We need a robot vacuum for our online shop, for homes with hard floors, low-pile carpet and pets. Plan on 100,000 a year at a middle price: unit cost matters a lot, but a returned robot costs us more than a slightly better part. It has to find its way round by mapping the rooms, in the dark too, and be started from the robot or a phone. It mustn't fall down stairs, and it must notice when it touches furniture, including furniture that it almost fits under. It should pass and turn in a 400 mm gap between chair legs, go under furniture with 105 mm of clearance, cross 12 mm door sills, drive at 0.25 m/s and sweep right along skirting boards. Keep it under 3.5 kg.

We want 2,200 Pa of suction with the inlet shut, and room for 450 ml of dust, about 150 g. Our service stock is built round 14.4 V, so stay with that. In normal mode it should average 28 W and run for at least 75 minutes, then be full again within 5 hours. It charges on our existing dock: 19 V, 1 A, two contacts 70 mm apart, touching the underside about 55 mm behind the nose. Dry indoor floors only, IP20.

Owners must be able to empty it and cut hair off the main brush without tools, and change the battery with an ordinary screwdriver. It travels by courier in its own carton, so assume drops from 0.8 m, and it must arrive switched off with some charge left. We'd like to sell a mopping attachment later. Leave it somewhere to go, but don't design it now.

---

**What the floor and the furniture ask**

I allow 3.0 kg for the robot and 0.15 kg for dust, so the weight is 31 N. I assume that the two drive wheels carry five sixths of it, 13 N each. The hardest drive case is the 12 mm sill. The hardest handling case is the carton drop.

The 400 mm gap decides the plan. A square front 330 mm wide holds a longer brush, but its corners stand 233 mm from the centre, so it needs 467 mm to turn. A round body wins. Its shell has a radius of 163 mm, and with the bumper and its rubber strip it is 331 mm long. It turns about an axle 10 mm behind the centre, with its nose 178 mm away, so it needs 357 mm.

**Seeing in the dark, under 105 mm**

A camera would keep the top flat, but it fails in a dark room. A laser scanner adds a turret 20 mm high, for 93.6 mm in all. It looks out through three slots, with posts of only 8 degrees between them.

Furniture between 74 and 94 mm high misses the bumper and strikes the turret. So the turret's guard slides back 2 mm on three spigots and presses a switch.

**Bin at the rear, fan inside it**

A bin under a top lid would compete with the scanner for the middle of the deck. A rear bin slides straight out once its latch is pushed down 3 mm, and a mopping tank can later take its place. The chassis' floor is cut away behind x = 118 mm, so a cloth could reach down there.

A fan in the chassis would need a second air joint behind the filter. In the bin, the only air joint to the chassis is the dust inlet. The price is a five-pole contact, a bin that can't be rinsed, and no suction while mopping. The fan gets power only while the bin closes the fifth pole.

**A brush that follows the floor**

The main roller is 40 mm across its blades, which are 158 mm long. Fixed to the chassis, it would lose the floor or dig into carpet. Its housing therefore hangs on pivots 63 mm ahead and rises 5 mm or sinks 2 mm. A flared rubber lip seals the moving duct against a dish in the bin's door, curved about the same pivots.

The roller needs 0.055 N·m at 1,000 rpm, which is 5.8 W, from a 10 W motor geared 8.7 to 1. The motor's can may reach 110 °C, so it sits on glass-filled nylon, not ABS.

Two side brushes of 68 mm radius reach 168 mm from the centreline, about 3.5 mm past the rubber strip. Their inner tips pass 32 mm from the centreline, well inside the roller's length, so they hand the dirt over.

**Climbing a 12 mm sill**

The wheels are 65 mm across. At the sill's edge the load acts on a lever of 25 mm, so each wheel needs 13 N × 0.025 m = 0.33 N·m. A 12 V, 6,000 rpm motor gives about 19 mN·m per ampere. Held to 0.85 A, through 56 to 1 at about 65 % efficiency, that makes 0.6 N·m. The last gear then sees 0.6 / 0.0147 = 41 N at its teeth, about 40 MPa at the root of its nylon pinion (0.7 module, 4.6 mm face). Moist PA6 yields not far above that, so the gears' fatigue has to be worked out, and the face widened if it fails.

Each wheel hangs on a trailing arm that drops about 28 mm. A spring pulls with 13 N on a lever of 39.5 mm, against the wheel's 66 mm, which is 7.8 N at the wheel. That is less than the wheel's load, so the arm rests on its stop in normal driving. The wheel's mid-plane lies within the width of the inner of its two bearings, so the axle hardly overhangs.

At the front, a caster sits in a cone of 33 degrees that leads the sill under its roller.

**Feeling a touch, and stopping at stairs**

The bumper moves back 3.5 mm and floats 1.1 mm to each side. Two springs of 0.30 N/mm, pressed in by 4 mm, hold it out with 2.4 N; fully back they push with 4.5 N. They absorb only 0.012 J of the 0.14 J that the robot carries at 0.3 m/s. The bumper reports a touch, and its stops take the rest, so the infrared sensors behind its window must slow the robot first. Each microswitch faces its own front corner, to tell left from right.

Four cliff sensors look down under the front half. The foremost see an edge 20 mm before the trailing caster reaches it. Stopping in that distance from 0.3 m/s takes 2.3 m/s², before any reaction time.

**Power, boards and leads**

Four 18650 cells in series give 14.4 V × 3 Ah = 43 Wh. At 28 W that is 93 minutes, or 83 with a tenth held back. At full power the fan alone takes 20 W, so normal mode must run it slower.

All drives at their limits draw 6.4 A, within a 7 A fuse and an 8.5 A connector. Charging at 0.85 A takes 3.5 h plus the taper, about 4.3 h. The start button works a power latch, so a robot in its carton feeds nothing but the charger's dividers.

One main board lies across the front half, with keyed plugs round its edges. The wheel leads have a loop for the arm's swing. The plugs for buttons, scanner and turret switch sit under a hatch in the scanner's tray, and all three differ.

**Pieces for 100,000 a year**

At this volume nearly every plastic piece is injection moulded, with 0.7 degrees of draft as the rule and main walls of 2.4 to 3.3 mm. Visible covers are ABS. The chassis and battery cover are flame-retardant PC-ABS, since they enclose the cells. The bin is smoked polycarbonate, so the owner sees the dust, and its halves are welded.

Shell and chassis are different plastics and shrink differently. The six shell bosses therefore sit in slots that point at the body's centre, which keeps the two concentric. Gears are acetal and nylon, paired unlike. Wheel axles are headed from wire, which forms the hexagon and square without cutting. Pads, gaskets and flat lips are die cut. Motors, fan, scanner, battery, sensors, switches and bearings are bought.

**Building it, and looking after it**

Wheel modules, roller unit, caster, bumper and bin are built aside. The chassis takes its cliff sensors, caster and side drives, then the roller unit, the wheel modules, the main board, the obstacle sensors and the bin. The shell follows, screwed from below. Then three leads are plugged in through the hatch, and scanner, guard, buttons and top plate close it. Bumper, battery, roller and side brushes come last.

The owner pushes off two catches to free the roller's guard, and the roller lifts out. The battery cover has two screws, and each side brush has one.

**Check against the brief**

- Gap of 400 mm: met, 357 mm to turn. The side brushes reach further, but their bristles bend.
- Clearance of 105 mm: met, 93.6 mm.
- Mass under 3.5 kg: 3.15 kg with dust on the allowance, not shown until the pieces' weights are summed.
- Speed of 0.25 m/s: met, 0.30 m/s at 88 rpm.
- Sills of 12 mm: to be tested. The torque is there, but with both wheels at the edge the tread needs a friction of 25 / 20.5 = 1.2, more than rubber can be counted on for. So the robot must take sills at an angle, one wheel at a time; wheels large enough to climb together don't fit under 105 mm with the turret above them. The belly is only 10 mm up and the side brushes' hubs 3.5 mm, so a narrow sill touches them between caster and wheels. The sprung wheels must then drag the robot across; if the hubs catch, they must be raised.
- Skirting boards: to be tested. The brushes reach past both sides, but the robot must keep within 3.5 mm of the wall, and only the right side has a wall sensor. Toward a wall ahead, the brushes stop 3 mm short until the bumper is pressed.
- Suction of 2,200 Pa: the fan's rating, with nothing to spare; leakage at the inlet is to be tested. Any leak leaves less, so a stronger fan is needed.
- Dust, 450 ml and 150 g: about 540 ml by estimate, to be tested.
- 14.4 V: met. The 28 W average is to be tested, and the 75 minutes depend on it.
- Recharge in 5 h: about 4.3 h, to be tested.
- Dock: met, contacts 70 mm apart and 55 mm behind the nose.
- Mapping in the dark, phone control, touch sensing and stairs: provided for, to be tested. No cliff sensor looks down at the rear, so the robot should reverse only over floor it has just crossed.
- IP20 and carton drops: to be tested. The carton must bear on the deck, not on the turret.
- Emptying and hair removal without tools, battery by screwdriver: met.
- Shipped switched off: met, as long as the packing keeps off the start button. The charge left on arrival isn't shown: the charge at packing and the drain in storage have to be worked out.
- Mopping attachment: room left, not designed.
- Carpet, pet hair and few returns: to be tested, with the life of the brushed motors and gears.
- Unit cost: not costed; pieces and tools have to be priced before release.

design.py (build123d, millimetres) builds the pieces and their assembly, and ends with product, the parts list, where each made piece names the folder of its shop programs. Its other words: bodies: what moves as one, the first standing still; joins: how the copies of a body hold; joints: a tree, each at 0 in the pose drawn; stops: copies that meet at the end of a range; couples: gears, screws, belts and cables; followers: pushed along until they touch; rolls: how it runs on the floor; springs: their two ends; cables: drawn only; order: each copy with the way it comes from, and how far; show: about six seconds of the product at work; along: threaded on before the wire is fixed; bends: pressed aside as the other moves; limbs: a latch, tab or flap that bends as part of its piece; yearly: how many are made in a year; spec: the ratings, loads, sizes and flows of such a product; drives: what moves each axis; tools: tool points with their payload. Part 1 of 4:

FILE: design.py
"""Round robot vacuum with a laser scanner and a rear bin. It drives toward -x; its left side is -y."""
import math
from functools import cache
from itertools import groupby

from build123d import *


LEFT, RIGHT = -1, 1
SIDES = (LEFT, RIGHT)
CUT = Mode.SUBTRACT
DRAFT = 0.7
TAPER = math.tan(math.radians(DRAFT))
WALL = 2.5
PLAY = 0.2

# Thread-forming screws: diameter, pilot hole, clearance hole, boss
BIG, BIG_PILOT, BIG_CLEAR, BIG_BOSS = 2.9, 2.35, 3.2, 6.2
SMALL, SMALL_PILOT, SMALL_CLEAR, SMALL_BOSS = 2.2, 1.8, 2.4, 4.8
WELL_BORE, WELL_D = 7.2, 10.4  # wells that sink the heads of the big screws

# Body
BODY_R, TOP, SKIRT = 163, 73.6, 20.5
RIM_R, RIM_CHAMFER = 157.6, 3
PLATE_R = 155.1
DECK = TOP - WALL
DECK_UNDER = DECK - WALL
STEP_R, STEP = 148.8, DECK - 1.7  # the rim ring's seat in the deck
EAVE = STEP - 2.2
LEAN = 11  # the ends of bumper, window and side wall lean back toward the floor
SHELL_END = 7
SHELL_SCREWS = [(x, s * y) for x, y in ((70, 126), (-72, 88), (-114.5, 49)) for s in SIDES]
SHELL_FOOT = 59
SHELL_SLIP, SHELL_WELL = 0.8, 7.7  # the chassis takes the shell's bosses and screws in slots that point at the centre, with wells to suit
PLATE_HOOKS, PLATE_HOOK, PLATE_BARB, SNAP_BAR = [(90, 92), (-10, 137), (-95, 80)], (8, 1.8), 0.6, (38, 1.6)  # the top plate's hooks, and the deck's springy bars that they catch under

# Chassis
BELLY, BELLY_R, SLOPE_R = 10, 140, 150
HULL_R, HULL_WALL, LEDGE_R, RIB = 157.4, 3.3, 160.1, 2
LEDGE_END_R, LEDGE_END = 160.9, (86.5, 89)  # the ledge is wider at its ends, which carry the bumper over all its float
FLOOR = BELLY + HULL_WALL
SEAT = 23
LEDGE = SEAT - WALL
BAY_X, BAY_Y, BAY_WALL, BAY_TOP, BAY_END = 53.6, 113.7, 2.2, 65, 118
BATTERY_X, BATTERY = -77, (38, 135, 19)
BATTERY_BAY, BATTERY_ROOF = (39.4, 136.4), 34
BATTERY_LID, BATTERY_LID_T = (43, 160), 3
BATTERY_SCREWS, BATTERY_SUNK, BATTERY_CUP = [(BATTERY_X - s * 16.6, s * 74) for s in SIDES], 2.6, (8.4, 4.2)  # the heads lie in cups, clear of the side brushes
BATTERY_PAD, BATTERY_PAD_T = (30, 100), 1.5
CONNECTOR_AT, CONNECTOR, CONNECTOR_Z = (-73, 71.5), (6.9, 7.4), (21, 45.8)  # the pack's quick connector, under the battery cover
POCKET_AT, CONNECTOR_POCKET, PLUG_FACE = (-73, 72.5), (31, 13), 28  # room for a finger on each side of its plug, and for the slack of the pack's lead
CONTACT_AT, CONTACT_PAD, CONTACT_T = (-113, 35), (16, 14), 0.5
CONTACT_LEG, CONTACT_HIGH, CONTACT_BARB, CONTACT_BEND = 8, 6.5, 0.4, 0.5
CONTACT_TAB, CONTACT_DETENT, RECEPTACLE_L = (4.8, 6.4), 1.4, 14  # DIN 46244 blade, 4.8 x 0.5, on the inner leg
CONTACT_WINGS = (CONTACT_PAD[0], CONTACT_PAD[1] - 3.2)
CLIFF_R, CLIFF_ANGLES, CLIFF, CLIFF_TOP, CLIFF_EAR = 142, (123, 162, 198, 237), (8, 14), 24, 8
SPEAKER_AT, SPEAKER_D = (-30, 0), 28
SPEAKER_SLOTS, SPEAKER_SLOT_W, SPEAKER_PITCH, SPEAKER_GRILLE_T = (12, 20, 22, 20, 12), 2.8, 4.3, 2
EYE_ANGLES, EYE_Z, EYE, EYE_SOCKET = (102, 140, 180, 220), 40, (12, 12), 3  # wall sensor, obstacle sensors and dock receiver

# Bumper
BUMPER_R, BUMPER_TRAVEL, BUMPER_FLOAT, BUMPER_WALL = 163.8, 3.5, 1.1, 3.2  # it travels backward, and floats to each side
BUMPER_FOOT, STRIP_FOOT, STRIP_IN = 23.2, 18, 151
BUMPER_END, WINDOW_END = 3.5, -19.5
WINDOW_Z, WINDOW_T = (33, 57), 2
RUBBER_Z, RUBBER_SUNK, RUBBER_PROUD = (24.6, 30.6), 1.2, 1
BUMPER_SCREW_R, BUMPER_SCREW_ANGLES, FLANK_SCREW_Y = 160.3, (131, 166, 194, 229), 161
BUMPER_SLIDES = {90: EYE_ANGLES[:1], 180: EYE_ANGLES[1:]}  # the way each sensor aperture is drawn
PEG_AT, PEG, BUMPER_SWAY = (-5, 152.6), (8, 3), 2.2  # pegs that centre and stop the bumper, and how far its front sways
PEG_CAM = 30  # a push on the flank slides that side's peg up this slope, and so back onto the switch
PUSH_Z, PUSHER_Y, PUSHER = 28, 56, (6.8, 4)
BUMPER_SWITCH, SWITCH_SLANT, LEVER_SET = (-126, 61.3), 40, 2.5  # each switch faces its own front corner, its lever a little pressed
BUMPER_SPRING_Y, BUMPER_SPRING_X, BUMPER_SPRING_L, BUMPER_SPRING_D = 26, -146, 14.5, 6

# Subminiature lever microswitch, 12.8 x 6.5 x 5.8; it trips at half of the lever's swing, and the lever's overhang takes up overtravel
SWITCH_L, SWITCH_H, SWITCH_T, SWITCH_PITCH = 12.8, 6.5, 5.8, 6.5
SWITCH_TOP, SWITCH_PEG = 5, 1.9
LEVER_AT, LEVER, LEVER_SWING = (-5.4, 5.4), (18, 0.3, 3), 11
LEVER_TIP, LEVER_FLAT = LEVER_AT[0] + LEVER[0], LEVER_AT[1] + LEVER[1] / 2

# Buttons
BUTTON_R, BUTTON_STEP, START_D, SIDE_BUTTON_D, BUTTON_STROKE = 121.5, 12, 19.5, 14.5, 0.25
KEYS_X, KEYS, KEYS_TOP, KEYS_SCREW_Y, TACT_H = -121, (24, 86), 62, 38, 5  # button board

# Turret and scanner
TURRET_X, TURRET_R, TURRET_TOP, TURRET_HOLE_R = -23, 36, 93.6, 40
TURRET_SLOT_Z, TURRET_SLOT_ARC, TURRET_SLOTS = (75.6, 83.6), 49.5, (0, 120, 240)
TURRET_EAR_R, TURRET_EARS, TURRET_FOOT, TURRET_EAR_T = 45.5, (50, 180, 310), 67.2, 1.6
TURRET_TRAVEL, SPIGOT_D, SPIGOT_TOP = 2, 4.4, TURRET_FOOT + TURRET_EAR_T + PLAY  # the guard slides back on three spigots, onto a switch
TURRET_SHOULDER, TURRET_LUG, TURRET_SPRING_Z = DECK - 0.5, TURRET_HOLE_R + 0.5, 67.6
TURRET_FINGER, TURRET_REACH = (41.8, -16), 12  # the guard's finger, and how far from its hinge it meets the lever
TRAY_R, TRAY_LOBE_R, TRAY_FLOOR = 44.5, 22, 57.5
TRAY_BAY, HATCH = ((10, 38.5), (-32, 8)), ((-52, -18), (-24, 29.5))  # the bay of the guard's spring and switch; the hatch over the main board's inner sockets
SCANNER_Z, SCANNER_SCREW_R, SCANNER_SCREW_ANGLES, SCANNER_MOTOR_Y = 60, 39, (30, 150, 210, 330), 47
SCANNER_LEAD = (-10, 26)
BELT_Z, BELT_D, HEAD_PITCH_R, PULLEY_PITCH_R = 5.5, 1.5, 29, 4

# Gear cases. Levels are measured outward from the face that the motor sits on.
CASE_WALL, CASE_SPLIT, CASE_LIP, CASE_BOSS_TOP, CASE_DEEP = 1.8, 6.4, 1, 9.4, 13.4
LOW_GEAR, HIGH_GEAR, GEAR_TOP = 2.2, 7.2, 11.2
LOW_FACE, HIGH_FACE, GEAR_LONG = 4.6, GEAR_TOP - HIGH_GEAR, GEAR_TOP - LOW_GEAR
GEAR_PIN, GEAR_PIN_L, GEAR_BORE = 2, 12, 2.2
PINION_TEETH, SHIFT, BACKLASH = 12, 0.3, 0.05
PINION_L, GATE_ROOM = LOW_FACE + 0.2, 0.3  # the roller's pinion is cut back, so that its gate's stub clears the motor's nose
WHEEL_SHAFT, ROLLER_SHAFT, SHAFT_FLAT = 2, 2.3, 0.5
STAGES = ((0.5, 48), (0.6, 48), (0.7, 42))  # module and teeth of the wheel drive's three wheels: 56 to 1
IDLER_TEETH, ROLLER_TEETH = 36, 26  # after a first stage like the wheel's: 8.7 to 1

# Wheel modules. Places on the arm are measured from its pivot.
TRACK, WHEEL_R, WHEEL_W, RIM_OF_HUB, TREAD_BLOCKS, TREAD_DEEP = 232, 32.5, 16, 27.5, 20, 1.8
AXLE_X, PIVOT_X, CASE_Y, DROP = 10, -56, 126, 24
AXLE = (AXLE_X - PIVOT_X, WHEEL_R - SEAT)
AXLE_LOBE_R, MOTOR_LOBE_R = 18, 12.5
WHEEL_MOTOR = (17, AXLE[1] + AXLE_LOBE_R - MOTOR_LOBE_R)
WHEEL_MOTOR_WAY, WHEEL_MOTOR_HOLES = -34, 8.5
ARM_SCREWS = [(11.1, 19.1), (34, 22.2), (86, 4)]
AXLE_D, AXLE_HEX, AXLE_HEAD, AXLE_SQUARE, AXLE_STUB = 6, 9, 3.5, 4.2, (4, 2.2)
CLIP_GROOVE, LEAD_IN = (3.2, 0.65), 0.4  # the groove is that of a DIN 6799 3.2 clip
WHEEL_AT = TRACK / 2 - CASE_Y
WHEEL_BEARINGS = (-11, -4.5)
PIVOT_D, PIVOT_L, PIVOT_OUT, PIVOT_SEAT = 3, 10, 2.8, 3.1
PIVOT_MOUTH, PIVOT_BORE, PIVOT_LAND = 3.08, 2.97, 2.9  # in each end of the arm's boss a taper leads a pin to the land that grips it
LUG_BACK, LUG_T, SPRING_Z, SPRING_POST_X, WHEEL_SPRING_D = 3, 3, 62.5, 32, 6.4
SPRING_Y = CASE_Y + CASE_SPLIT - LUG_T / 2
WELL_X, WELL_Y, WELL_STEP, WELL_ROOF, WELL_WALL = (-61, 45), (105.4, 142), (-52.4, 135.3), 52, 3
PIVOT_ENDS = (WELL_Y[0] + 0.3 - CASE_Y, WELL_STEP[1] - 0.3 - CASE_Y)
WELL_SCREWS = [(-62, 100.6), (-25, 146.6), (49.6, 126)]
MOTOR_GAP = (-52.4, -20.5)
CASE_TOP = SEAT + AXLE[1] + AXLE_LOBE_R
FINGER_AT, FINGER_D, FINGER_L = (-2.2, 36.2), 3, 6  # on the spring's lug; it presses the lift switch when the wheel hangs
FINGER_END = PIVOT_X + FINGER_AT[0] * math.cos(math.radians(DROP)) + FINGER_AT[1] * math.sin(math.radians(DROP)) + FINGER_D / 2
LIFT_SWITCH, LIFT_Z = (FINGER_END + LEVER_FLAT + 0.1, SPRING_Y - 4.4 - LEVER_TIP), WELL_ROOF + WELL_WALL + SWITCH_T / 2

# Caster
CASTER_X, CASTER_R, CASTER_W, CASTER_TRAIL, CASTER_WELL_R, CASTER_ROOF = -125, 12, 16, 10, 23.5, 31
STEM_D, STEM_FOOT, STEM_TOP, CASTER_PIN = 4, 25, 48, (3, 24)
SKID = ((4, 4.5), (22, 16))  # the fork is a cone of 33 degrees that leads a sill of up to 15 onto the roller

BRUSH_AT, BRUSH_R, BRUSH_ANGLE = (-97, 100), 68, 64
BRUSH_ARM_R, BRUSH_ARM_Z, BRUSH_SQUARE, BRUSH_NECK, TUFT_ROOT = 32, 6.5, 4.5, (7, 16), (2.4, 7)
SIDE_DRIVE_WAY, SIDE_MOTOR_AT, SIDE_EAR, SIDE_EAR_Z = 233, 26, (12.5, 11.5), 32

# Roller unit
ROLLER_X, ROLLER_Z, ROLLER_R, CORE_R, GROOVE_R, CORE_HALF = 23, 20, 20, 11, 9.6, 81.5
ROW_HALF, ROW_SWEEP, ROW_T, BRISTLE_R = 79, 4.5, 2, 21  # the unit rides on its blades and lip, with 1 of bite on the bristles
TUNNEL_R, TUNNEL_FOOT, TUNNEL_Y = 21.5, 9, (-86, 93.7)
FLOAT_X, FLOAT_Y, FLOAT, SINK, STUB_D, CLAMP_PITCH = -40, 33, 4.6, 1.8, 5, 11  # degrees: the roller rises 5 and follows the floor 2 down
ROLLER_MOTOR, ROLLER_MOTOR_WAY, ROLLER_MOTOR_HOLES = (-30, 26), -45, 8  # from the roller's axis
ROLLER_SCREW_SEAT, MOTOR_THREAD = 2.2, 3  # the motors' screws may enter 3 at most
CASE_FEET = [(-26.5, 0), (18.7, 18.7)]
ROLLER_CASE_SCREWS = [(-19, 31), (12, 10), (-19, -3)]
NOZZLE_HALF, NOZZLE_Z, NOZZLE_END = 16, (30, 45), 51.5
SEAL_R, SEAL_SQUEEZE, SEAL_LIP, SEAL_FLARE = 98.5, 0.5, 0.7, 20  # the duct's lip, of 30 Shore A, slides on a dish in the bin's door that is curved about the unit's pivots
DISH_HALF, DISH_Z, INLET, INLET_Z = 22.4, (20.2, 58), (34, 13), 39.2
GUARD_T, GUARD_BAR_Y, GUARD_WINDOW, SKID_Z = 2.2, 29, 36.6, 1
CLIP_Y, CLIP_W, CLIP_T, CLIP_BARB, LEAF_ROOT = 55, 10, 1.9, 0.8, 79
DRIVE_SQUARE, IDLE_BLOCK, IDLE_AT, IDLE_L = 5.4, 13.6, 84.5, 11
OPENING_X, OPENING_Y = (-8.5, BAY_X - BAY_WALL), 103.2

# Bin
BIN_X, BIN_Y, BIN_R, BIN_WALL = 53.6, 113.6, 162.8, 2.4
BIN_FOOT, BIN_SEAM, BIN_TOP, BIN_BELLY_R = FLOOR, 47.5, EAVE - 0.3, 150
BIN_FLOOR, BIN_CEILING = BIN_FOOT + WALL, BIN_TOP - WALL
GRILLE_WAY, GRILLE_L, GRILLE_H = -32, 51, 2.8
GRILLE_LOW, GRILLE_HIGH = (29.5, 34.5, 39.5, 44.5), (52.3, 57.3, 62.3)
LATCH_W, LATCH_Z, LATCH_BACK, LATCH_FACE, LATCH_TRAVEL = 34, (41.5, 63.5), 146.5, 158.9, 3
HOOK_W, HOOK_T, HOOK_TOP, LATCH_SPRING_X, LATCH_SPRING_FOOT, GUIDE_FOOT = 14, 6, STEP - 0.2, 149.6, 16.5, 26
RAIL_X, RAIL_W, RAIL_FOOT = (56, 145), 2.4, 65.6  # a rail under the deck runs in a groove of the bin, so that it can't skew
TONGUE_H, TONGUE_IN = 0.8, 0.5  # the halves are welded along a tongue in every wall; it is drawn as welded, without its energy director
PARTITION, CROSS_WALL, PLENUM_Y = 1.6, 122.6, (-51.5, -47)
FILTER_X, FILTER_Y, FILTER_TOP, FILTER_WINDOW = (63, 143), (-42.6, -22.2), 63, (69, 139.5, 19, 60)
FINGER_BAY = (41, 17)  # beside the filter's mouth, for two fingers to pinch its fin
DOOR_X, DOOR_BACK, DOOR_Y, DOOR_HINGE, DOOR_PIN = 54.3, 57.3, -49.8, (57.7, 103), 5
CATCH_Z, CATCH_X, CATCH_Y, CATCH_T, CATCH_BARB, CATCH_ROOM = (34, 46), (50.6, 66), (-49.6, -44.7), 1.3, 1, (66.6, -52)  # the door's U-shaped clip, outside the dust room
FLAP, FLAP_T, FLAP_FOOT, FLAP_LEAN, FLAP_GLUED = (39, 21), 0.5, (61, 30), 9, 4.5  # the inlet's flap lies on a leaning seat, held along its upper edge
FOAM_T, FOAM_SQUEEZE, SEAT_DRAFT = 3, 0.72, 0.5  # the gaskets of door and filter, of soft PU foam (10 kPa): squeezed by a quarter at the seam, by a third at the floor
FRAME_X, JAMB_Y, SILL = DOOR_BACK + FOAM_T - FOAM_SQUEEZE, (-24.8, 94.5), 2.8  # the frame that the door shuts on
FAN_AT, FAN_R, FAN_H, FAN_PAD, FAN_STRETCH = (89, -79), 29.5, 29, 2, 0.7
FAN_Z = BIN_FLOOR + FAN_PAD
FAN_NOZZLE, FAN_NOZZLE_Y, FAN_NOZZLE_Z = (22, 16), 10, 17.3
GASKET_SEAT, GASKET_SQUEEZE, GASKET_T = (30, 24.8), 1.6, 4
GASKET = [v + GASKET_SQUEEZE for v in GASKET_SEAT]
BIN_OUT, DOOR_OPEN, CATCH_BEND, FLAP_OPEN = 220, 96, 9, 60
PLUG_Y, PLUG = -77, (16, 8)  # the contacts between bin and chassis

# Main board
BOARD_X, BOARD, BOARD_Z, BOARD_T = -68, (80, 124), 41, 1.6
BOARD_SCREWS = [(x, s * 44) for x in (-91, -62) for s in SIDES]
BOARD_RESTS = [(-33, s * 22) for s in SIDES]
SOCKET_H, VH_PITCH, VH_PIN_Y = {"PH": 9, "VH": 16.5}, 3.96, 0.55
SOCKETS = {  # JST series and poles, x, y, turn
    "speaker": ("PH2", -99, -56, 0), "left wheel": ("PH8", -81.5, -56, 0), "fan": ("PH5", -61, -56, 0), "roller": ("PH2", -46.5, -56, 0),
    "battery": ("VH3", -96, 55, 180), "right wheel": ("PH8", -73.5, 56, 180),
    "left brush": ("PH2", -101.5, -40, 270), "left sensors": ("PH8", -101.5, -21, 270), "dock": ("PH2", -101.5, 0, 270), "right sensors": ("PH8", -101.5, 21, 270), "right brush": ("PH2", -101.5, 40, 270),
    "left bumper": ("PH2", -90, -30, 270), "right bumper": ("PH2", -90, 30, 270),
    "scanner": ("PH4", -33.5, 13, 90), "turret": ("PH2", -33.5, -9, 90), "buttons": ("PH6", -45, 2, 90)}  # these three lie under the hatch


# Geometry that several pieces share

def polar(r, angle, origin=(0, 0)):
    return origin[0] + r * math.cos(math.radians(angle)), origin[1] + r * math.sin(math.radians(angle))


def bearing_to(a, b):
    return math.degrees(math.atan2(b[1] - a[1], b[0] - a[0]))


def apex(a, to_a, b, to_b):
    """The point left of the line from a to b that lies at these distances from them."""
    base = math.dist(a, b)
    return polar(to_a, bearing_to(a, b) + math.degrees(math.acos((to_a**2 + base**2 - to_b**2) / (2 * to_a * base))), a)


def both(*points):
    return [(x, s * y) for x, y in points for s in SIDES]


def facing(angle):
    """An upright plane whose z points outward at this angle; its y is up."""
    return Plane(origin=(0, 0, 0), x_dir=(*polar(1, angle + 90), 0), z_dir=(*polar(1, angle), 0))


def drafted(sketch, root, tip, mode=Mode.ADD, draft=DRAFT, on=Plane.XY):
    """Extrudes a sketch from the level root to the level tip, narrowing toward the tip."""
    base, solids = on.offset(root), []
    way = base.z_dir * (tip - root)
    for face in sketch.faces():
        solid = Solid.extrude(face.moved(base.location), way)
        sides = [f for f in solid.faces() if abs(f.normal_at().dot(base.z_dir)) < 0.5]
        solids.append(solid.draft(sides, Plane(base.origin, z_dir=way), draft) if draft else solid)
    add(solids, mode=mode)


def boss(points, d, root, tip, mode=Mode.ADD, draft=DRAFT, on=Plane.XY):
    with BuildSketch() as plan:
        with Locations(*points):
            Circle(d / 2)
    drafted(plan.sketch, root, tip, mode, draft, on)


def hole(points, d, mouth, end, on=Plane.XY):
    """A short or fitting hole, without draft."""
    boss(points, d, mouth, end, CUT, 0, on)


def pad(places, size, root, tip, mode=Mode.ADD, r=0, draft=DRAFT, on=Plane.XY):
    with BuildSketch() as plan:
        with Locations(*places):
            RectangleRounded(*size, r) if r else Rectangle(*size)
    drafted(plan.sketch, root, tip, mode, draft, on)


def block(x, y, root, tip, mode=Mode.ADD, pair=False, r=0, draft=DRAFT):
    middle = (sum(x) / 2, sum(y) / 2)
    pad(both(middle) if pair else [middle], (abs(x[1] - x[0]), abs(y[1] - y[0])), root, tip, mode, r, draft)


def prism(outline, root, tip, mode=Mode.ADD, draft=0, on=Plane.XY):
    with BuildSketch() as plan:
        Polygon(*outline, align=None)
    drafted(plan.sketch, root, tip, mode, draft, on)


def turned(profile, mode=Mode.ADD, at=(0, 0), angles=(0, 360)):
    """Revolves a profile of (r, z) about an upright axis."""
    with BuildSketch(Plane(origin=(*at, 0), x_dir=(*polar(1, angles[0]), 0), z_dir=(*polar(1, angles[0] - 90), 0))) as section:
        Polygon(*profile, align=None)
    revolve(section.sketch, Axis((*at, 0), (0, 0, 1)), angles[1] - angles[0], mode=mode)


def ahead_of(x, mode=Mode.ADD):
    """All that lies in front of a leaning plane through x at the top of the body."""
    run = math.tan(math.radians(LEAN))
    prism([(x + TOP * run, 0), (x - 20 * run, TOP + 20), (-250, TOP + 20), (-250, 0)], -250, 250, mode, on=Plane.XZ)


def wrapped(circles, less=0):
    """The outline of a band laid round circles (centre, radius), drawn in by less."""
    reach = lambda c, a: c[0][0] * math.cos(a) + c[0][1] * math.sin(a) + c[1]
    order = [circle for circle, _ in groupby(max(circles, key=lambda c: reach(c, math.radians(a))) for a in range(361))][:-1]
    ways = [bearing_to(p, q) - math.degrees(math.acos((r - s) / math.dist(p, q))) for (p, r), (q, s) in zip(order, order[1:] + order[:1])]
    with BuildSketch() as plan:
        with BuildLine():
            for k, (centre, r) in enumerate(order):
                following, s = order[(k + 1) % len(order)]
                CenterArc(centre, r - less, ways[k - 1], (ways[k] - ways[k - 1]) % 360)
                Line(polar(r - less, ways[k], centre), polar(s - less, ways[k], following))
        make_face()
    return plan.sketch


def radial_slots(points, d, mouth, end):
    """Slots that point at the body's centre: shell and chassis stay concentric, however each of them shrinks."""
    with BuildSketch() as plan:
        with Locations(*[Pos(*at) * Rot(0, 0, bearing_to((0, 0), at)) for at in points]):
            SlotCenterToCenter(SHELL_SLIP, d)
    drafted(plan.sketch, mouth, end, CUT, 0)


def screw_wells(points, mouth, seat):
    """Bores the wells for big screws that come from below."""
    boss(points, SHELL_WELL, mouth, seat, CUT)
    radial_slots(points, BIG_CLEAR, seat, seat + 4)


def switch_pegs(at, slant=0):
    return [polar(s * SWITCH_PITCH / 2, 90 - slant, at) for s in SIDES]


def pegs(points, d, root, tip, on=Plane.XY):
    """Locating pegs with a lead-in."""
    boss(points, d, root, tip - LEAD_IN, draft=0, on=on)
    boss(points, d, tip - LEAD_IN, tip, draft=35, on=on)


def countersink(points, d, mouth, way):
    """The lead-in of a hole that goes this way (1 or -1) from its mouth."""
    boss(points, d + 2 * LEAD_IN, mouth, mouth + way * (LEAD_IN + 0.05), CUT, 45)


def peg_plan(at, size, less=0):
    """The plan of the bumper's right peg, or of its slot: a slope takes half of the width off its inner front corner."""
    front, rear, inner, outer, rise = at[0] - size[0] / 2, at[0] + size[0] / 2, at[1] - size[1] / 2, at[1] + size[1] / 2, size[1] / 2 - less
    return [(front, inner + rise), (front + rise / math.tan(math.radians(PEG_CAM)), inner), (rear, inner), (rear, outer), (front, outer)]


def about_float(r, mode):
    """A cylinder round the roller unit's pivots."""
    boss([(FLOAT_X, ROLLER_Z)], 2 * r, -60, 60, mode, 0, Plane.XZ)


def bumper_r(z):
    """The bumper's outer radius at a height."""
    return BUMPER_R - (z - BUMPER_FOOT) * math.tan(math.radians(1.5))


def band(z, sunk, proud, less=0):
    """The section of a band that is let into the bumper."""
    low, high = z[0] + less, z[1] - less
    return [(bumper_r(low) - sunk, low + 0.1), (bumper_r(low) + proud, low), (bumper_r(high) + proud, high), (bumper_r(high) - sunk, high - 0.1)]


BUTTONS = [polar(BUTTON_R, 180 + k * BUTTON_STEP) for k in (-1, 0, 1)]
TURRET = (TURRET_X, 0)
SCANNER_MOTOR = (TURRET_X, SCANNER_MOTOR_Y)
SCANNER_SCREWS = [polar(SCANNER_SCREW_R, a, TURRET) for a in SCANNER_SCREW_ANGLES]
TURRET_SCREWS = [polar(TURRET_EAR_R, a, TURRET) for a in TURRET_EARS]
KEYS_SCREWS = both((KEYS_X, KEYS_SCREW_Y))
BUMPER_SCREWS = [(0, FLANK_SCREW_Y), *[polar(BUMPER_SCREW_R, a) for a in BUMPER_SCREW_ANGLES], (0, -FLANK_SCREW_Y)]
CLIFFS = [Rot(0, 0, a) * Pos(CLIFF_R, 0) for a in CLIFF_ANGLES]
CLIFF_SCREWS = [polar(CLIFF_R - CLIFF_EAR, a) for a in CLIFF_ANGLES]
SIDE_SCREWS = both(*[polar(s * SIDE_EAR[1], SIDE_DRIVE_WAY + 90, polar(SIDE_EAR[0], SIDE_DRIVE_WAY, BRUSH_AT)) for s in SIDES])
SWITCH_PEGS = both(*switch_pegs(BUMPER_SWITCH, SWITCH_SLANT))
TURRET_SWITCH = (TURRET_X + TURRET_FINGER[0] + FINGER_D / 2 + LEVER_FLAT + TURRET_REACH * math.tan(math.radians(LEVER_SWING)) + 0.1, TURRET_FINGER[1] - TURRET_REACH - LEVER_AT[0])
TURRET_SWITCH_Z, TURRET_SPRING_X = DECK - 0.3 - SWITCH_T / 2, (TURRET_X + TURRET_LUG, TURRET_X + TURRET_LUG + BUMPER_SPRING_L)
PEG_SLOT = (PEG_AT[0] - BUMPER_TRAVEL / 2, PEG_AT[1]), (PEG[0] + BUMPER_TRAVEL, PEG[1] + 2 * BUMPER_FLOAT + PLAY)
STUB_Y = FLOAT_Y + WALL + PLAY + SMALL_BOSS / 2
CLAMP_SCREWS = both(*[(FLOAT_X + s * CLAMP_PITCH / 2, STUB_Y) for s in SIDES])
FLOAT_STOP = polar(ROLLER_X - FLOAT_X, FLOAT, (FLOAT_X, ROLLER_Z + TUNNEL_R + WALL))

CENTRES = [m * (PINION_TEETH + teeth) / 2 for m, teeth in STAGES]
WHEEL_FIRST = polar(CENTRES[0], WHEEL_MOTOR_WAY, WHEEL_MOTOR)
WHEEL_SECOND = apex(WHEEL_FIRST, CENTRES[1], AXLE, CENTRES[2])
WHEEL_MOTOR_SCREWS = [polar(s * WHEEL_MOTOR_HOLES, WHEEL_MOTOR_WAY + 90, WHEEL_MOTOR) for s in SIDES]
ARM_LOBES = [(WHEEL_MOTOR, MOTOR_LOBE_R), (WHEEL_FIRST, 14.8), (AXLE, AXLE_LOBE_R), (ARM_SCREWS[2], 3.6)]
ROLLER_FIRST = polar(CENTRES[0], ROLLER_MOTOR_WAY, ROLLER_MOTOR)
IDLER = apex(ROLLER_FIRST, STAGES[1][0] * (PINION_TEETH + IDLER_TEETH) / 2, (0, 0), STAGES[1][0] * (IDLER_TEETH + ROLLER_TEETH) / 2)
ROLLER_MOTOR_SCREWS = [polar(s * ROLLER_MOTOR_HOLES, ROLLER_MOTOR_WAY + 90, ROLLER_MOTOR) for s in SIDES]
ROLLER_LOBES = [(ROLLER_MOTOR, 13), (CASE_FEET[0], 4.6), ((0, 0), 12.6), (CASE_FEET[1], 4.6), (IDLER, 13.8)]


def well_outline(more=0):
    """The plan of the right wheel well, widened by more."""
    (front, rear), (inner, outer), (step_x, step_y) = WELL_X, WELL_Y, WELL_STEP
    corner = [(step_x + 0.5, outer + more), (step_x - more, outer + more / 2 - 0.5)]
    return [(front - more, inner - more), (rear + more, inner - more), (rear + more, outer + more), *corner, (step_x - more, step_y + more), (front - more, step_y + more)]


def flipped(points, side):
    return [(x, side * y) for x, y in points]


# Chassis and what closes it

def peg_slots(mode=Mode.ADD):
    for side in SIDES:
        prism(flipped(peg_plan(*PEG_SLOT, 0.1), side), LEDGE - 1, SEAT + 0.5, mode)


@cache
def make_chassis():
    outside = [(0, BELLY), (BELLY_R, BELLY), (SLOPE_R, LEDGE), (HULL_R, LEDGE), (HULL_R, SEAT), (HULL_R - (EAVE - SEAT) * TAPER, EAVE)]
    inner_r = HULL_R - HULL_WALL
    battery, lid_top = [(BATTERY_X, 0)], BELLY + BATTERY_LID_T
    with BuildPart() as chassis:
        turned([*outside, (inner_r + (EAVE - SEAT) * TAPER, EAVE), (inner_r, SEAT), (SLOPE_R - 1, SEAT), (BELLY_R - 1, FLOOR), (0, FLOOR)])
        # bin bay
        block((BAY_X - BAY_WALL, 170), (-BAY_Y - HULL_WALL, BAY_Y + HULL_WALL), BELLY + 1, BAY_TOP)
        # stiffening ribs
        pad(both(*[(-32, y) for y in (22, 50, 65, 82)]), (48, RIB), BELLY + 1, 25)
        pad(both((-32, 66)), (RIB, 32), BELLY + 1, 25)
        block((OPENING_X[0] - HULL_WALL, OPENING_X[0] + 1), (-OPENING_Y - 1, OPENING_Y + 1), BELLY + 1, 16)
        block((OPENING_X[0] - HULL_WALL + 0.1, OPENING_X[0] + 1), (TUNNEL_Y[0] + 2, OPENING_Y - 4), 16, 28)
        block((OPENING_X[0] - 6, OPENING_X[0] + 2), (FLOAT_Y - 2, FLOAT_Y + WALL + 2), 29, 16, CUT, pair=True)  # the roller unit's arms rest here when it hangs
        pad(both((60, SHELL_SCREWS[1][1])), (12, RIB), BELLY + 1, 48)
        pad(both((SHELL_SCREWS[1][0], 131)), (RIB, 31), BELLY + 1, 48)
        # collars of the wheel wells, and the roller unit's pivots
        for side in SIDES:
            prism(flipped(well_outline(WELL_WALL), side), BELLY + 1, SEAT, draft=DRAFT)
        boss(both(*WELL_SCREWS), WELL_D - 0.8, BELLY + 1, SEAT)
        boss(CLAMP_SCREWS, SMALL_BOSS, BELLY + 1, ROLLER_Z + STUB_D / 2 + 0.1)
        pad(both((FLOAT_X, STUB_Y)), (CLAMP_PITCH - 2, 3), BELLY + 1, ROLLER_Z + STUB_D / 2 + 0.1)
        # battery bay with the main board's posts, and the caster's well
        pad(battery, [v + 2 * WALL for v in BATTERY_LID], BELLY + 1, lid_top + WALL, r=5)
        pad(battery, [v + 2 * HULL_WALL for v in BATTERY_BAY], lid_top, BATTERY_ROOF + HULL_WALL, r=3)
        pad([POCKET_AT], [v + 2 * WALL for v in CONNECTOR_POCKET], lid_top, BATTERY_ROOF + WALL, r=3)
        boss(BATTERY_SCREWS, BIG_BOSS + 1.2, lid_top, 25)
        boss(BATTERY_SCREWS, BATTERY_CUP[0] + 4, lid_top, BELLY + BATTERY_CUP[1] + 2)
        boss(BOARD_SCREWS, SMALL_BOSS + 0.4, BATTERY_ROOF + 1, BOARD_Z)
        boss(BOARD_RESTS, 4, BELLY + 1, BOARD_Z)
        boss([(CASTER_X, 0)], 2 * (CASTER_WELL_R + WALL), BELLY + 1, CASTER_ROOF + HULL_WALL)
        boss([(CASTER_X, 0)], STEM_D + 4.5, CASTER_ROOF + 1, STEM_TOP - 2.5)
        # seats of the side drives, sensors, switches, springs and loudspeaker
        boss(both(BRUSH_AT), 14.6, BELLY + 1, SEAT + PLAY)
        boss(SIDE_SCREWS, SMALL_BOSS, BELLY + 1, SIDE_EAR_Z)
        pad(CLIFFS, [v + 3.4 for v in CLIFF], BELLY + 1, CLIFF_TOP - 1.6)
        boss(CLIFF_SCREWS, SMALL_BOSS, BELLY + 1, CLIFF_TOP - 1.6)
        boss(SWITCH_PEGS, 4, BELLY + 1, PUSH_Z - SWITCH_T / 2)
        pegs(SWITCH_PEGS, SWITCH_PEG, PUSH_Z - SWITCH_T / 2, PUSH_Z + SWITCH_T / 2)
        block((BUMPER_SPRING_X - 5, BUMPER_SPRING_X + 2), (BUMPER_SPRING_Y - 7, BUMPER_SPRING_Y + 7), BELLY + 1, PUSH_Z + 4, pair=True)
        boss([SPEAKER_AT], SPEAKER_D + 3.6, BELLY + 1, FLOOR + 3)
        boss(SHELL_SCREWS, WELL_D + 0.4, BELLY + 1, SHELL_FOOT + 1)
        turned([*outside, (0, EAVE)], Mode.INTERSECT)
        turned([(HULL_R - 1, LEDGE), (LEDGE_R, LEDGE), (LEDGE_R, SEAT), (HULL_R - 1, SEAT)], angles=(-88.5, 88.5))
        for side in SIDES:
            turned([(HULL_R - 1, LEDGE), (LEDGE_END_R, LEDGE), (LEDGE_END_R, SEAT), (HULL_R - 1, SEAT)], angles=sorted(side * a for a in LEDGE_END))
        # room for the bin, its air duct and its contacts
        rise = (EAVE + 1 - FLOOR) * TAPER
        block((BAY_X - rise, 175), (-BAY_Y - rise, BAY_Y + rise), EAVE + 1, FLOOR, CUT)
        with BuildSketch() as open_end:
            with Locations((BAY_X + 60, 0)):
                Rectangle(120, 2 * BAY_Y)
            Circle(BELLY_R - 1.5, mode=CUT)
            with Locations((BAY_END + 20, 0)):
                Rectangle(40, 2 * BAY_Y)
        extrude(amount=FLOOR, mode=CUT)
        block((45, 60), (-DISH_HALF - 2.6, DISH_HALF + 2.6), BAY_TOP + 1, 20, CUT)
        pad([(BAY_X, PLUG_Y)], (10, PLUG[0] + 0.5), BAY_TOP + 1, BIN_SEAM, CUT)
        pad([(BAY_X, CATCH_Y[0] + CATCH_T / 2)], (10, 6), BAY_TOP + 1, CATCH_Z[0] - 1, CUT)
        # openings for wheels and roller
        for side in SIDES:
            prism(flipped(well_outline(), side), SEAT + 0.1, BELLY - 1, CUT, DRAFT)
        block(MOTOR_GAP, (100, 108), SEAT + 1, 16.5, CUT, pair=True)
        block(OPENING_X, (-OPENING_Y, OPENING_Y), 29, BELLY - 1, CUT)
        for side in SIDES:
            hole([(PIVOT_X, SEAT)], PIVOT_SEAT, side * (WELL_Y[0] - WELL_WALL - 0.1), side * (WELL_STEP[1] + WELL_WALL + 0.1), Plane.XZ)
            hole([(FLOAT_X, ROLLER_Z)], STUB_D + PLAY, side * FLOAT_Y, side * (STUB_Y + 3), Plane.XZ)
        pad(both((FLOAT_X, STUB_Y)), (STUB_D + PLAY, 6), ROLLER_Z + STUB_D, ROLLER_Z, CUT, draft=0)
        # pockets from below
        pad(battery, BATTERY_LID, BELLY, lid_top, CUT, r=3, draft=0)
        pad(battery, BATTERY_BAY, lid_top, BATTERY_ROOF, CUT, r=0.8)
        pad([POCKET_AT], CONNECTOR_POCKET, lid_top, BATTERY_ROOF, CUT, r=0.8)
        pad([CONNECTOR_AT], [v + PLAY for v in CONNECTOR], BATTERY_ROOF, BATTERY_ROOF + HULL_WALL, CUT, draft=0)
        pad([CONNECTOR_AT], (CONNECTOR[0] + 6, CONNECTOR[1] + PLAY), BATTERY_ROOF + HULL_WALL, BATTERY_ROOF + WALL, CUT, draft=0)
        hole(BATTERY_SCREWS, BATTERY_CUP[0] + 2 * PLAY, lid_top, BELLY + BATTERY_CUP[1])
        boss(BATTERY_SCREWS, BIG_PILOT, lid_top, 23.2, CUT)
        boss([(CASTER_X, 0)], 2 * CASTER_WELL_R, BELLY, CASTER_ROOF, CUT)
        hole([(CASTER_X, 0)], STEM_D + PLAY, CASTER_ROOF, STEM_TOP)
        screw_wells(SHELL_SCREWS, BELLY, SHELL_FOOT - WALL)
        boss(both(*WELL_SCREWS), WELL_BORE - 0.8, BELLY, LEDGE, CUT)
        hole(both(*WELL_SCREWS), BIG_CLEAR, LEDGE, SEAT)
        pad(both((CONTACT_AT[0], CONTACT_AT[1] - CONTACT_PAD[1] / 2 + 0.4), (CONTACT_AT[0], CONTACT_AT[1] + CONTACT_PAD[1] / 2 - 0.4)), (CONTACT_LEG + 0.2, 1.2), BELLY, FLOOR, CUT)
        peg_slots(CUT)
        # pockets and holes from above
        radial_slots(SHELL_SCREWS, BIG_BOSS + PLAY, SHELL_FOOT + 1, SHELL_FOOT)
        boss(both(BRUSH_AT), 11, SEAT + 1, BELLY - 1, CUT)
        pad(CLIFFS, [v + 0.5 for v in CLIFF], CLIFF_TOP, BELLY - 1, CUT)
        boss(CLIFF_SCREWS, SMALL_PILOT, CLIFF_TOP - 1.6, 14, CUT)
        boss(SIDE_SCREWS, SMALL_PILOT, SIDE_EAR_Z, SEAT + 0.5, CUT)
        boss(CLAMP_SCREWS, SMALL_PILOT, ROLLER_Z + STUB_D / 2 + 0.1, FLOOR + 1, CUT)
        boss(BOARD_SCREWS, SMALL_PILOT, BOARD_Z, BOARD_Z - 5.5, CUT)
        hole([SPEAKER_AT], SPEAKER_D + 0.3, FLOOR + 3, FLOOR + 1)
        hole([SPEAKER_AT], SPEAKER_D - 4, FLOOR + 1, BELLY + SPEAKER_GRILLE_T)
        for k, length in enumerate(SPEAKER_SLOTS, -2):
            pad([(SPEAKER_AT[0] + SPEAKER_PITCH * k, SPEAKER_AT[1])], (SPEAKER_SLOT_W, length), BELLY + SPEAKER_GRILLE_T, BELLY, CUT, r=1.3)
        # notches in the front wall
        rise = (EAVE + 1 - PUSH_Z) * TAPER
        seat, mouth = BUMPER_SPRING_D / 2 + 0.3 + rise, BUMPER_SPRING_D / 2 + BUMPER_SWAY + rise
        flare = [(BUMPER_SPRING_X + rise, seat), (BUMPER_SPRING_X - 4, mouth), (-165, mouth)]  # leads the spring to its seat
        for side in SIDES:
            prism([(x, side * BUMPER_SPRING_Y + y) for x, y in (*flare, *flipped(flare, -1)[::-1])], EAVE + 1, PUSH_Z - BUMPER_SPRING_D / 2 - 0.5, CUT, DRAFT)
        pad(both((-146, PUSHER_Y)), (14, PUSHER[0] + 2 * (BUMPER_SWAY + rise)), EAVE + 1, PUSH_Z - PUSHER[1] / 2 - 0.4, CUT)
        pad([Rot(0, 0, a) * Pos(HULL_R - 1, 0) for a in EYE_ANGLES], (8, EYE[0] + 0.9), EAVE + 1, EYE_Z, CUT)
    return chassis.part


def make_battery_cover():
    with BuildPart() as cover:
        pad([(0, 0)], [v - 2 * PLAY for v in BATTERY_LID], 0, BATTERY_LID_T, r=2.8, draft=0)
        pad([(s * (BATTERY_BAY[0] / 2 - 0.9), 0) for s in SIDES], (1.2, 100), BATTERY_LID_T, BATTERY_LID_T + 1)
        pad([(0, k * 45) for k in (-1, 0, 1)], (BATTERY_BAY[0] - 2, 1.2), BATTERY_LID_T, BATTERY_LID_T + 1)
        screws = [(x - BATTERY_X, y) for x, y in BATTERY_SCREWS]
        boss(screws, BATTERY_CUP[0], BATTERY_LID_T, BATTERY_CUP[1], draft=0)
        hole(screws, BIG_CLEAR, 0, BATTERY_CUP[1])
        hole(screws, 6, 0, BATTERY_SUNK)
    return cover.part


def make_battery_pad():
    with BuildPart() as foam:
        pad([(0, 0)], BATTERY_PAD, 0, BATTERY_PAD_T, r=3, draft=0)
    return foam.part


def contact_leg(foot, tab, side=1):
    """Half the outline of a charging contact's leg, as (across, along) from the level of the chassis' underside."""
    half, catch, (wide, long) = CONTACT_LEG / 2, HULL_WALL + 0.05, CONTACT_TAB
    blade = [(wide / 2, CONTACT_HIGH + long - 0.8), (wide / 2 - 0.8, CONTACT_HIGH + long)] if tab else []
    return [(side * x, foot + z) for x, z in ((half, catch), (half + CONTACT_BARB, catch), (wide / 2, CONTACT_HIGH), *blade)]


def make_charging_contact():
    half, outer = CONTACT_PAD[1] / 2, CONTACT_BEND + CONTACT_T
    with BuildPart() as contact:
        with BuildSketch(Plane.YZ):
            with Locations((0, 10)):
                RectangleRounded(2 * half, 20, outer)
                RectangleRounded(2 * (half - CONTACT_T), 20 - 2 * CONTACT_T, CONTACT_BEND, mode=CUT)
        extrude(amount=CONTACT_LEG, both=True)
        prism([(-CONTACT_LEG / 2, -1), (CONTACT_LEG / 2, -1), *contact_leg(CONTACT_T, True), *contact_leg(CONTACT_T, True, -1)[::-1]], -10, 10, Mode.INTERSECT, on=Plane.XZ)
        block((-10, 10), (0, 10), CONTACT_T + CONTACT_HIGH, 20, CUT, draft=0)
        pad([(0, 0)], CONTACT_WINGS, 0, CONTACT_T, draft=0)
        hole([(0, CONTACT_T + CONTACT_HIGH + CONTACT_TAB[1] / 2)], CONTACT_DETENT, 0, 10, Plane.XZ)
    return contact.part


# Upper shell, top plate, turret and buttons

def tray_plan(more=0):
    with BuildSketch() as plan:
        with Locations(TURRET):
            Circle(TRAY_R + more)
        with Locations(SCANNER_MOTOR):
            Circle(TRAY_LOBE_R + more)
        with Locations(*TURRET_SCREWS):
            Circle(7 + more)
        (front, rear), (left, right) = TRAY_BAY
        with Locations(((front + rear) / 2, (left + right) / 2)):
            RectangleRounded(rear - front + 2 * more, right - left + 2 * more, 3 + more)
    return plan.sketch


def bin_mouth(mode=Mode.ADD):
    block((100, 260), (-BIN_Y - 0.8, BIN_Y + 0.8), SKIRT - 1, EAVE, mode)

@cache
def make_upper_shell():
    shoulder = TOP - RIM_CHAMFER
    shoulder_r = BODY_R - (shoulder - SKIRT - 1) * TAPER
    with BuildPart() as shell:
        turned([(RIM_R - 1, EAVE), (RIM_R + 0.6, EAVE), (RIM_R + 1.2, STEP - 0.2), (shoulder_r - WALL, STEP - 0.2), (BODY_R - WALL, SKIRT), (BODY_R - 0.8, SKIRT), (BODY_R, SKIRT + 1),
                (shoulder_r, shoulder), (shoulder_r - RIM_CHAMFER, TOP), (RIM_R + 0.05, TOP), (RIM_R - 0.05, STEP), (RIM_R - 1, STEP)])
        ahead_of(SHELL_END, CUT)
        bin_mouth(CUT)
        turned([(0, DECK), (STEP_R, DECK), (STEP_R, STEP), (HULL_R, STEP), (HULL_R, EAVE), (STEP_R - WALL, EAVE), (STEP_R - WALL - 1, DECK_UNDER), (0, DECK_UNDER)])
        # the scanner's tray
        drafted(tray_plan(WALL), DECK_UNDER + 1, TRAY_FLOOR - WALL)
        drafted(tray_plan(), DECK, TRAY_FLOOR, CUT)
        boss(SCANNER_SCREWS, SMALL_BOSS, TRAY_FLOOR - 1, SCANNER_Z)
        boss(SCANNER_SCREWS, SMALL_BOSS, TRAY_FLOOR - 1, TRAY_FLOOR - 4)
        boss(TURRET_SCREWS, SPIGOT_D + 2.6, TRAY_FLOOR - 1, TURRET_FOOT)
        boss(TURRET_SCREWS, SPIGOT_D, TURRET_FOOT, SPIGOT_TOP, draft=0)
        boss(SCANNER_SCREWS, SMALL_PILOT, SCANNER_Z, TRAY_FLOOR - 2.8, CUT)
        boss(TURRET_SCREWS, SMALL_PILOT, SPIGOT_TOP, TRAY_FLOOR + 3, CUT)
        hole([SCANNER_MOTOR], 27, TRAY_FLOOR, TRAY_FLOOR - WALL)
        block(*HATCH, TRAY_FLOOR, TRAY_FLOOR - WALL, CUT, r=4, draft=0)
        # the trough of the guard's spring and the seat of its switch, which the top plate closes
        front, rear, half = TURRET_SPRING_X[0] + TURRET_TRAVEL + 1, TURRET_SPRING_X[1], BUMPER_SPRING_D / 2 + 0.2
        block((front, rear + 1.8), (half, half + 1.8), TRAY_FLOOR - 1, TURRET_SHOULDER, pair=True)
        block((rear - 0.13, rear + 1.8), (-half - 1.8, half + 1.8), TRAY_FLOOR - 1, TURRET_SHOULDER)
        block((front, rear + 1), (-0.8, 0.8), TRAY_FLOOR - 1, TURRET_SPRING_Z - BUMPER_SPRING_D / 2 - 0.05)
        boss(switch_pegs(TURRET_SWITCH), 4, TRAY_FLOOR - 1, TURRET_SWITCH_Z - SWITCH_T / 2)
        pegs(switch_pegs(TURRET_SWITCH), SWITCH_PEG, TURRET_SWITCH_Z - SWITCH_T / 2, TURRET_SWITCH_Z + SWITCH_T / 2)
        # bosses, and ribs that hold down the sensors, the switches, the bin contacts and the roller unit
        boss(SHELL_SCREWS, BIG_BOSS + 0.2, DECK_UNDER + 1, SHELL_FOOT)
        boss(SHELL_SCREWS, BIG_PILOT, SHELL_FOOT, DECK_UNDER, CUT)
        boss(KEYS_SCREWS, SMALL_BOSS, DECK_UNDER + 1, KEYS_TOP)
        boss(KEYS_SCREWS, SMALL_PILOT, KEYS_TOP, DECK_UNDER, CUT)
        pad([Rot(0, 0, a) * Pos(HULL_R - 1.4, 0) for a in EYE_ANGLES], (1.6, EYE[0]), EAVE + 1, EYE_Z + EYE[1])
        for (x, y), z, slant in ((BUMPER_SWITCH, PUSH_Z, SWITCH_SLANT), (LIFT_SWITCH, LIFT_Z, 0)):
            pad([Pos(x, s * y) * Rot(0, 0, -s * slant) * Pos(-2.6, 0) for s in SIDES], (2.2, 9), DECK_UNDER + 1, z + SWITCH_T / 2)
        pad([(BAY_X - 6.5, PLUG_Y + s * 6.5) for s in SIDES], (5.6, 1.8), DECK_UNDER + 1, BIN_SEAM + PLUG[1])
        pad([(BAY_X - 8.1, PLUG_Y + s * 6.5) for s in SIDES], (2, 1.4), BIN_SEAM + PLUG[1], BIN_SEAM + 3)
        pad(both((FLOAT_STOP[0], 40)), (10, 1.8), DECK_UNDER + 1, FLOAT_STOP[1])
        pad([(x, 0) for x in (62, 88, 114)], (1.4, 170), DECK_UNDER + 1, EAVE, draft=0)
        pad(both((88, 30), (88, 84.3)), (52, 1.4), DECK_UNDER + 1, EAVE, draft=0)
        block(RAIL_X, (-RAIL_W / 2, RAIL_W / 2), DECK_UNDER + 0.1, RAIL_FOOT, r=1)
        hole(BUTTONS[1:2], START_D + 3, DECK, DECK_UNDER)
        hole(BUTTONS[::2], SIDE_BUTTON_D + 3, DECK, DECK_UNDER)
        # slots that leave a springy bar beside each hook of the top plate
        for x, y in PLATE_HOOKS:
            pad(both((x, y - 1.4)), (SNAP_BAR[0], 3), DECK, DECK_UNDER, CUT, r=1, draft=0)
            pad(both((x, y + SNAP_BAR[1] + 1.1)), (SNAP_BAR[0], 2), DECK, DECK_UNDER, CUT, r=0.9, draft=0)
        # the latch's catch: the contacts' springs and the duct's lip push the hook against it
        block((LATCH_FACE - 1, LATCH_FACE + 2), (-HOOK_W / 2 - 2, HOOK_W / 2 + 2), STEP + 1, EAVE, draft=0)
        block((LATCH_FACE - HOOK_T - 0.9, LATCH_FACE + 0.05), (-HOOK_W / 2 - 0.6, HOOK_W / 2 + 0.6), EAVE, STEP, CUT, draft=0)
    return shell.part


def make_rim_ring():
    with BuildPart() as ring:
        turned([(STEP_R + 1.2, STEP), (HULL_R, STEP), (HULL_R - 0.1, TOP - 0.9), (HULL_R - 0.7, TOP - 0.1), (PLATE_R + 0.4, TOP - 0.1), (PLATE_R + 0.35, DECK), (STEP_R + 1.2, DECK)])
    return ring.part


def make_top_plate():
    with BuildPart() as plate:
        turned([(0, DECK), (PLATE_R, DECK), (PLATE_R, TOP - 0.3), (PLATE_R - 0.3, TOP), (0, TOP)])
        turned([(0, DECK), (TURRET_HOLE_R, DECK), (TURRET_HOLE_R, TOP - 0.8), (TURRET_HOLE_R + 0.8, TOP), (0, TOP)], CUT, TURRET)
        hole(BUTTONS[1:2], START_D, TOP, DECK)
        hole(BUTTONS[::2], SIDE_BUTTON_D, TOP, DECK)
        hook = [(-PLATE_HOOK[1], DECK), (0.1 - PLATE_HOOK[1], EAVE), (0, EAVE), (PLATE_BARB, DECK_UNDER - 0.5), (PLATE_BARB, DECK_UNDER - 0.05), (0, DECK_UNDER - 0.05), (0, DECK)]
        for x, y in PLATE_HOOKS:
            for side in SIDES:
                prism([(side * (y + out), z) for out, z in hook], x - PLATE_HOOK[0] / 2, x + PLATE_HOOK[0] / 2, on=Plane.YZ)
    return plate.part


def turret_slot(angle):
    """One of the three slots that the laser looks through."""
    low, high = TURRET_SLOT_Z
    with BuildPart() as slot:
        turned([(TURRET_R - 3, low + 0.3), (TURRET_R + 2, low - 0.2), (TURRET_R + 2, high + 0.2), (TURRET_R - 3, high - 0.3)], angles=(angle - TURRET_SLOT_ARC - 6.5, angle + TURRET_SLOT_ARC + 6.5))
        fillet([e for e in slot.edges().filter_by(GeomType.LINE) if abs(e.tangent_at().Z) < 0.5], 2.8)
    return slot.part


def make_turret_guard():
    r, foot_r, shoulder = TURRET_R, TURRET_HOLE_R - 0.5, TURRET_SHOULDER
    with BuildSketch() as ears:
        with Locations(*[polar(TURRET_EAR_R, a, (-TURRET_TRAVEL / 2, 0)) for a in TURRET_EARS]):
            SlotCenterToCenter(TURRET_TRAVEL, SPIGOT_D + 4)
        with Locations(*[Rot(0, 0, a) * Pos(foot_r + 1.6, 0) for a in TURRET_EARS]):
            Rectangle(6, 6)
        with Locations(*[polar(TURRET_EAR_R, a, (-TURRET_TRAVEL / 2, 0)) for a in TURRET_EARS]):
            SlotOverall(SPIGOT_D + TURRET_TRAVEL, SPIGOT_D + 0.3, mode=CUT)
    with BuildPart() as guard:
        turned([(0, TURRET_TOP), (r - 2.6, TURRET_TOP), (r - 0.2, TURRET_TOP - 2.4), (r, TOP + 1), (r + 0.6, TOP - 1.6), (r + 1.6, shoulder + 0.3), (foot_r - 0.1, shoulder), (foot_r, TURRET_FOOT),
                (foot_r - 2, TURRET_FOOT), (foot_r - 2.1, shoulder - 1.9), (r - 0.4, shoulder - 1.3), (r - 1.7, TOP - 2.1), (r - 2, TOP + 0.4), (r - 2.25, TURRET_TOP - 3.4), (r - 3.6, TURRET_TOP - 2), (0, TURRET_TOP - 2)])
        # slotted ears, the spring's lug and the finger that presses the switch
        drafted(ears.sketch, TURRET_FOOT, TURRET_FOOT + TURRET_EAR_T, draft=0)
        for tip in (shoulder - 0.2, TURRET_SPRING_Z - BUMPER_SPRING_D / 2):
            block((foot_r - 1.6, TURRET_LUG), (-2.9, 2.9), TURRET_FOOT, tip)
        x, y = TURRET_FINGER
        block((r - 1, x), (y - FINGER_D / 2, y + FINGER_D / 2), TURRET_FOOT, TURRET_FOOT + 2, draft=0)
        boss([TURRET_FINGER], FINGER_D, TURRET_FOOT, TURRET_FOOT + 2, draft=0)
        add([turret_slot(a) for a in TURRET_SLOTS], mode=CUT)
    return guard.part


BUTTON_FLANGE = DECK - TOP - 0.3  # clear of the top plate, so that no button is held pressed


def button(d):
    r, under, stem = d / 2 - PLAY, -1.6, KEYS_TOP + TACT_H - TOP
    flange = BUTTON_FLANGE
    with BuildPart() as cap:
        turned([(0, 0), (r - 0.4, 0), (r, -0.4), (r, flange), (r + 1.4, flange), (r + 1.4, flange - 1.4), (r - 1.4, flange - 1.4), (r - 1.5, under), (1.3, under), (1.2, stem), (0, stem)])
    return cap.part


def make_start_button():
    return button(START_D)


def make_side_button():
    return button(SIDE_BUTTON_D)


# Bumper, drawn about its own centre

def apertures(way):
    """The openings behind the window that one slide of the mould draws."""
    places = [(BUMPER_R * math.sin(math.radians(a - way)), EYE_Z + EYE[1] / 2) for a in BUMPER_SLIDES[way]]
    with BuildPart() as openings:
        pad(places, (EYE[0] + 10, EYE[1] + 2), BUMPER_R + 2, 105, r=2, on=facing(way))
    return openings.part


def bumper_band(section, less=0):
    with BuildPart() as piece:
        turned(section, angles=(85, 275))
        ahead_of(WINDOW_END - less, Mode.INTERSECT)
    return piece.part


@cache
def make_bumper():
    shoulder = TOP - RIM_CHAMFER
    outside = [(BUMPER_R, BUMPER_FOOT), (bumper_r(shoulder), shoulder), (bumper_r(shoulder) - RIM_CHAMFER, TOP)]
    spring_seat = BUMPER_SPRING_X - BUMPER_SPRING_L + BUMPER_TRAVEL
    along, out = polar(LEVER[0], LEVER_SWING - LEVER_SET, LEVER_AT)
    lever_end = polar(out + LEVER[1] / 2 + 0.02, 180 - SWITCH_SLANT, polar(along, 270 - SWITCH_SLANT, (BUMPER_SWITCH[0] + BUMPER_TRAVEL, BUMPER_SWITCH[1])))
    with BuildPart() as pushers:  # their faces lie square to the switches, and are wide enough for all the bumper's sway
        pad([(s * PUSHER_Y, PUSH_Z) for s in SIDES], PUSHER, -151.8, -130, on=Plane.YZ)
        face = [polar(s * 10, 90 - SWITCH_SLANT, lever_end) for s in SIDES]
        for side in SIDES:
            prism(flipped([*face, (-120, face[1][1]), (-120, face[0][1])], side), 0, TOP, CUT)
    with BuildPart() as bumper:
        turned([(BUMPER_R - BUMPER_WALL, BUMPER_FOOT), *outside, (RIM_R, TOP), (RIM_R, DECK), (bumper_r(shoulder) - BUMPER_WALL, shoulder - 1)], angles=(80, 280))
        hole([(BUMPER_FLOAT - PLAY, 0)], 2 * (HULL_R + BUMPER_FLOAT) + 0.1, TOP, shoulder - 1)
        # screw bosses and the ribs that rest on the chassis
        boss(BUMPER_SCREWS, SMALL_BOSS, DECK, BUMPER_FOOT, draft=0.6)
        pad(both((8, FLANK_SCREW_Y - 0.6)), (2.8, 4), DECK, BUMPER_FOOT, draft=0.6)
        turned([(0, BUMPER_FOOT), *outside, (0, TOP)], Mode.INTERSECT)
        ahead_of(BUMPER_END, Mode.INTERSECT)
        # pegs that the springs are pressed onto, and switch pushers
        springs, grip = [(s * BUMPER_SPRING_Y, PUSH_Z) for s in SIDES], BUMPER_SPRING[0] - 2 * BUMPER_SPRING[1] + 0.08
        boss(springs, BUMPER_SPRING_D + 1, spring_seat - 2.5, spring_seat, on=Plane.YZ, draft=0)
        boss(springs, grip, spring_seat, spring_seat + 2.5, on=Plane.YZ, draft=0)
        boss(springs, grip, spring_seat + 2.5, spring_seat + 5, on=Plane.YZ, draft=20)
        add(pushers.part)
        add([bumper_band(band(WINDOW_Z, WINDOW_T, 0.5)), bumper_band(band(RUBBER_Z, RUBBER_SUNK, 0.5))], mode=CUT)
        add([apertures(way) for way in BUMPER_SLIDES], mode=CUT)
        boss(BUMPER_SCREWS, SMALL_PILOT, BUMPER_FOOT, BUMPER_FOOT + 7, CUT)
    return bumper.part


def make_sensor_window():
    return bumper_band(band(WINDOW_Z, WINDOW_T, 0, 0.1), 0.15)


def make_rubber_strip():
    return bumper_band(band(RUBBER_Z, RUBBER_SUNK, RUBBER_PROUD, 0.1), 0.15)
